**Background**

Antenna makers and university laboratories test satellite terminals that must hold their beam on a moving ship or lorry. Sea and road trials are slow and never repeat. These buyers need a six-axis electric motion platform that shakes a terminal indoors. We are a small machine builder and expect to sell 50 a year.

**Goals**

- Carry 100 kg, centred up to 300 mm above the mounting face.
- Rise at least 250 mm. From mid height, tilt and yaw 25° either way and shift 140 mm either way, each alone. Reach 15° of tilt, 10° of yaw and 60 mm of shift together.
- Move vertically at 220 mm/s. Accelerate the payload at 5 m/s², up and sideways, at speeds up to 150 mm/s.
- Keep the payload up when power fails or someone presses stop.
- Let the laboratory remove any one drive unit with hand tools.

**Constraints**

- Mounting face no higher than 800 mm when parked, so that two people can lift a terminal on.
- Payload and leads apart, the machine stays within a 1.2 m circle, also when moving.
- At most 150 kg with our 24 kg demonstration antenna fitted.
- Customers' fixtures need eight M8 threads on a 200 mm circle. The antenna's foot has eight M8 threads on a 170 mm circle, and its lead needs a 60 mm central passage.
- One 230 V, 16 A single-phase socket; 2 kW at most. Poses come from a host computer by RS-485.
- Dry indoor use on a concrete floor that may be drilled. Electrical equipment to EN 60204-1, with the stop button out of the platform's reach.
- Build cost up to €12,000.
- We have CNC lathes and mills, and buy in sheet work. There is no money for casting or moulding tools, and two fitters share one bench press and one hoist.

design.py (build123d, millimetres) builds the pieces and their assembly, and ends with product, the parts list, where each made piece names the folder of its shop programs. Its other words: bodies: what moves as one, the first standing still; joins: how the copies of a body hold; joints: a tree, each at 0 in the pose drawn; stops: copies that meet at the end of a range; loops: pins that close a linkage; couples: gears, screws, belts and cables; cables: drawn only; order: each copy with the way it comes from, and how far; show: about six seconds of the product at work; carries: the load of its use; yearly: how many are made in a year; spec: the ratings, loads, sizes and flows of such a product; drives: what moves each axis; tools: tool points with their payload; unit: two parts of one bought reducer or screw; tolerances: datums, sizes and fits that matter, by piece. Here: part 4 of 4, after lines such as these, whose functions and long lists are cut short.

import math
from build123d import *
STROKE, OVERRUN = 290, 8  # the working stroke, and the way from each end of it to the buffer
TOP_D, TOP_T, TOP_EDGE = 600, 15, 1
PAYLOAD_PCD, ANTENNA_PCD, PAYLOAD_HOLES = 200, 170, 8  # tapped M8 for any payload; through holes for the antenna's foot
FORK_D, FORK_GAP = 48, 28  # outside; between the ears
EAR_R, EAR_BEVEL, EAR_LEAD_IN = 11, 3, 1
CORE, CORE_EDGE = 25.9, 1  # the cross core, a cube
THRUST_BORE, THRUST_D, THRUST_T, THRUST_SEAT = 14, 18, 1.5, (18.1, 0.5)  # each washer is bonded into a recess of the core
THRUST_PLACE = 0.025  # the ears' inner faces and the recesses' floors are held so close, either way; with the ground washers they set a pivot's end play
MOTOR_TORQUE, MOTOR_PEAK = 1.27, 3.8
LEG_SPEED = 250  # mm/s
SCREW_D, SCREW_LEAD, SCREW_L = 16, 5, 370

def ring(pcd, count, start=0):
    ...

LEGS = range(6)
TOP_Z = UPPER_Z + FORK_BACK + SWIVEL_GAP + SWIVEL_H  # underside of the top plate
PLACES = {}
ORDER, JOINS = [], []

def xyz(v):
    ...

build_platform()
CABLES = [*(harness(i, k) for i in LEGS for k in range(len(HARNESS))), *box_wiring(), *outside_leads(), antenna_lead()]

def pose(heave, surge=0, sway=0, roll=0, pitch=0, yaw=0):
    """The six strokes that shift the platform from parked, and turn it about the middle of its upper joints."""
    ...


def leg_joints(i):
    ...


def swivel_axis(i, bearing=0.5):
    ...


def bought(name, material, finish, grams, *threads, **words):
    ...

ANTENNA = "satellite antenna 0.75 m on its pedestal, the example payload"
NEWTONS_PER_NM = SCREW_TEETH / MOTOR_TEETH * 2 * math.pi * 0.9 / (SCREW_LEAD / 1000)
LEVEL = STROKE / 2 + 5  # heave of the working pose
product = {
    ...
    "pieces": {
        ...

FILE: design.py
        **{f"Antenna {part}": bought(ANTENNA, "aluminium", f"{colour} paint", grams, prop=True) for part, colour, grams in (
            ("turret", "#8794a8", 7000), ("heat sink", "#1c1e26", 300), ("junction box", "#2a2c38", 150), ("cradle", "#5f6c84", 6500), ("sector", "#1c1e26", 700),
            ("converter", "#1c1e26", 500), ("waveguide", "#33334a", 300), ("dish", "#e2e2e0", 4500), ("horn", "#d4d4d0", 500), ("feed", "#b9bac0", 400))},
    },
    "bodies": {body: [f"{piece}-{n + 1}" for piece, spots in PLACES.items() for n, (on, _) in enumerate(spots) if on == body]
               for body in dict.fromkeys(on for spots in PLACES.values() for on, _ in spots)},
    # "glue" on gland and rod is high-strength threadlocker; on the rod fork it is the medium grade, so that a leg comes off cold. The screws of legs, seats and swivels take that too, unlisted
    # Piston, rod and rod fork are drawn up to 40 N m, about 12 kN, and undone again, by spanners on their flats; none of that torque passes the keys.
    # That puts 130 MPa into the rod at its flats, under full load. The fork's stud backs them, and a threaded plug does so while the rod is drawn into the piston.
    "joins": JOINS,
    # Each leg runs its whole stroke with the others at half. As on any such platform, most mixes of six end positions lie past a dead point or a fork's swing, and no stop in a leg can fence them.
    # The controller allows 20 degrees of tilt, 15 of yaw and 80 mm of shift together, or 30, 30 and 160 alone. A list of ranges can't say so
    # Those poses bend an upper joint 50 degrees at most, and its forks meet at 68 or later, however the rod fork is turned. A leg must stray 70 mm for that, and 75 mm before a brake is overloaded.
    # A drive trips at 2 mm of following error, and the board's monitor, which works the pose out from the encoders by itself, at 5 mm outside the allowed poses.
    # Either opens the safety relay's inputs, and a leg that runs on at full speed stands 29 mm later: 95 ms until its brake grips, and 5 mm on the brake.
    "joints": [*(joint for i in LEGS for joint in leg_joints(i)), {"name": "swivel 1", "type": "hinge", "on": "swivel 1", "moves": "platform", **swivel_axis(0)}],
    "loops": [{"between": [f"swivel {i + 1}", "platform"], **swivel_axis(i, bearing)} for i in LEGS[1:] for bearing in (0, 1)],
    "couples": [couple for n in range(1, 7) for couple in (
        {"follows": f"screw {n}", "drive": f"leg {n}", "ratio": -360 / SCREW_LEAD, "between": [f"Ball screw-{n}", f"Ball nut-{n}"], "unit": True},
        {"follows": f"motor {n}", "drive": f"screw {n}", "between": [f"Motor pulley-{n}", f"Screw pulley-{n}"], "belt": f"Belt-{n}"})],
    "stops": [stop for n in range(1, 7) for stop in (
        {"joint": f"leg {n}", "at": -OVERRUN, "between": [f"Ball nut-{n}", f"Buffer-{2 * n - 1}"]},
        {"joint": f"leg {n}", "at": STROKE + OVERRUN, "between": [f"Piston-{n}", f"Buffer-{2 * n}"]})],
    # In the poses allowed together, 100 kg at 300 mm over the plate asks a leg for 950 N at rest; its brake holds 3,140 N. At 5 m/s2, with the 230 kg that motor, pulleys and screw
    # add at the rod, it asks 1,400 N in heave and 3,400 N at worst. The belt's 5 to 3 gives 2,390 N rated and 7,160 N at peak, a reserve for mixes of strokes outside those poses.
    # The rated force holds up to 150 mm/s, at 3,000 rpm. Above that the motor keeps its power, and gives 1,430 N at full speed, at 5,000 rpm.
    # From full speed a drive stops its leg in 2.4 mm, of the 6 mm between switch and buffer. If the drive fails, the leg meets
    # the buffer before its brake grips, with all its 7.8 J, and the buffer is good for 4 J. So before release that way must grow to 45 mm at each end; the model doesn't have this yet.
    "drives": [{"joint": f"leg {n}", "by": [f"Motor case-{n}", f"Motor shaft-{n}"], "rated": int(MOTOR_TORQUE * NEWTONS_PER_NM / 10) * 10, "peak": int(MOTOR_PEAK * NEWTONS_PER_NM / 10) * 10,
                "speed": LEG_SPEED, "brake": True} for n in range(1, 7)],
    "tools": [{"on": "Top plate-1", "at": [0, 0, round(TOP_Z + TOP_T, 1)], "payload_kg": 100}],
    # Each pivot has 0.1 mm of end play. More would be lost motion in the leg, so the faces that set it are held close instead.
    "tolerances": {
        **{name: {"features": [{"at": [side * FORK_GAP / 2, 0, -EAR_R], "place": THRUST_PLACE} for side in (-1, 1)]} for name in ("Flange fork", "Rod fork", "Swivel fork")},
        "Cross core": {"features": [{"at": xyz((x, y, (THRUST_BORE + THRUST_D) / 4)), "place": THRUST_PLACE} for x, y in ring(CORE - 2 * THRUST_SEAT[1], 4)]}},
    "carries": [{"on": ["Top plate-1"], "newtons": 1000}],
    # Supply rails
    #   230 V AC, 16 A: mains cord, inlet with switch and breaker, filter, contactor, jumpers to the three two-axis drives. They are held to 2 kW, 14.5 A at a power factor of 0.6,
    #   which heaves the payload at 5 m/s2 up to 175 mm/s, and at 3 m/s2 at full speed.
    #   Earth: inlet to chassis, and from there to tray, hood, drives and 24 V supply, each on its own screw; on through the jumpers, and a core of each motor's cable, to motor and cylinder.
    #   24 V DC, 4.5 A: the power supply feeds the controller board, and through it the drives' logic and fans, the safety relay, box fan and lamp; the brakes (6 x 0.3 A) are fed through the relay.
    #   5 V and 3.3 V, 0.5 A: regulators on the controller board.
    # Each motor (2.8 A, 8.5 A peak), its earth and its brake: its own axis of a drive, by the 6.5 mm cable. Each encoder: that axis, by the 5.5 mm cable. Two limit switches a leg: its inputs, by 2.5 mm leads.
    # Drives: CANopen from the board, by the bus cable and its jumpers. Host: RS-485, by the blue cable and the M12 socket. Fan and pilot lamp: switched by the board.
    # Stop and start buttons: the safety relay, by the 7 mm lead. The relay's supply is never switched, so it times its delay on every trip. Each of its two input channels runs through a contact
    # of the stop button and, by the 5 mm cable, a pole of each processor's relay on the board; the first also runs through the drives' fault contacts, by the red cable and the bus jumpers.
    # When a channel opens, one instant contact gives the drives their quick stop and the other tells the board. 40 ms later one delayed contact cuts the first channel of safe torque off and the
    # contactor's coil, by the 3 mm cable, and the other the second channel and the brakes' supply.
    # The same cables bring back the contactor's mirror contact and the drives' torque-off contacts; unless all have closed, the start button does nothing.
    # Cables of several cores are drawn as one, and end at one of their terminals
    # The antenna is fed by its own receiver, through a coaxial lead that hangs slack from the top plate.
    "cables": CABLES,
    "order": ORDER,
    "show": [{"move": move, "seconds": seconds} for move, seconds in (
        (pose(LEVEL), 0.9), (pose(LEVEL, roll=20), 0.5), (pose(LEVEL, pitch=20), 0.7), (pose(LEVEL, roll=-20), 0.7), (pose(LEVEL, pitch=-20), 0.7), (pose(LEVEL, yaw=25), 0.5),
        (pose(LEVEL, surge=110), 0.4), (pose(LEVEL, sway=-110), 0.4), (pose(STROKE + 5), 1), (pose(0), 1.7))],
    "spec": {"grams": 130000, "volts": 230, "watts": 2000, "mates": [["Top plate-1", f"PCD {PAYLOAD_PCD}"]],
             "loads": [{"on": "Top plate-1", "newtons": 1500, "way": [0, 0, -1]}, {"on": "Top plate-1", "newtons": 500, "way": [1, 0, 0]}]},
}
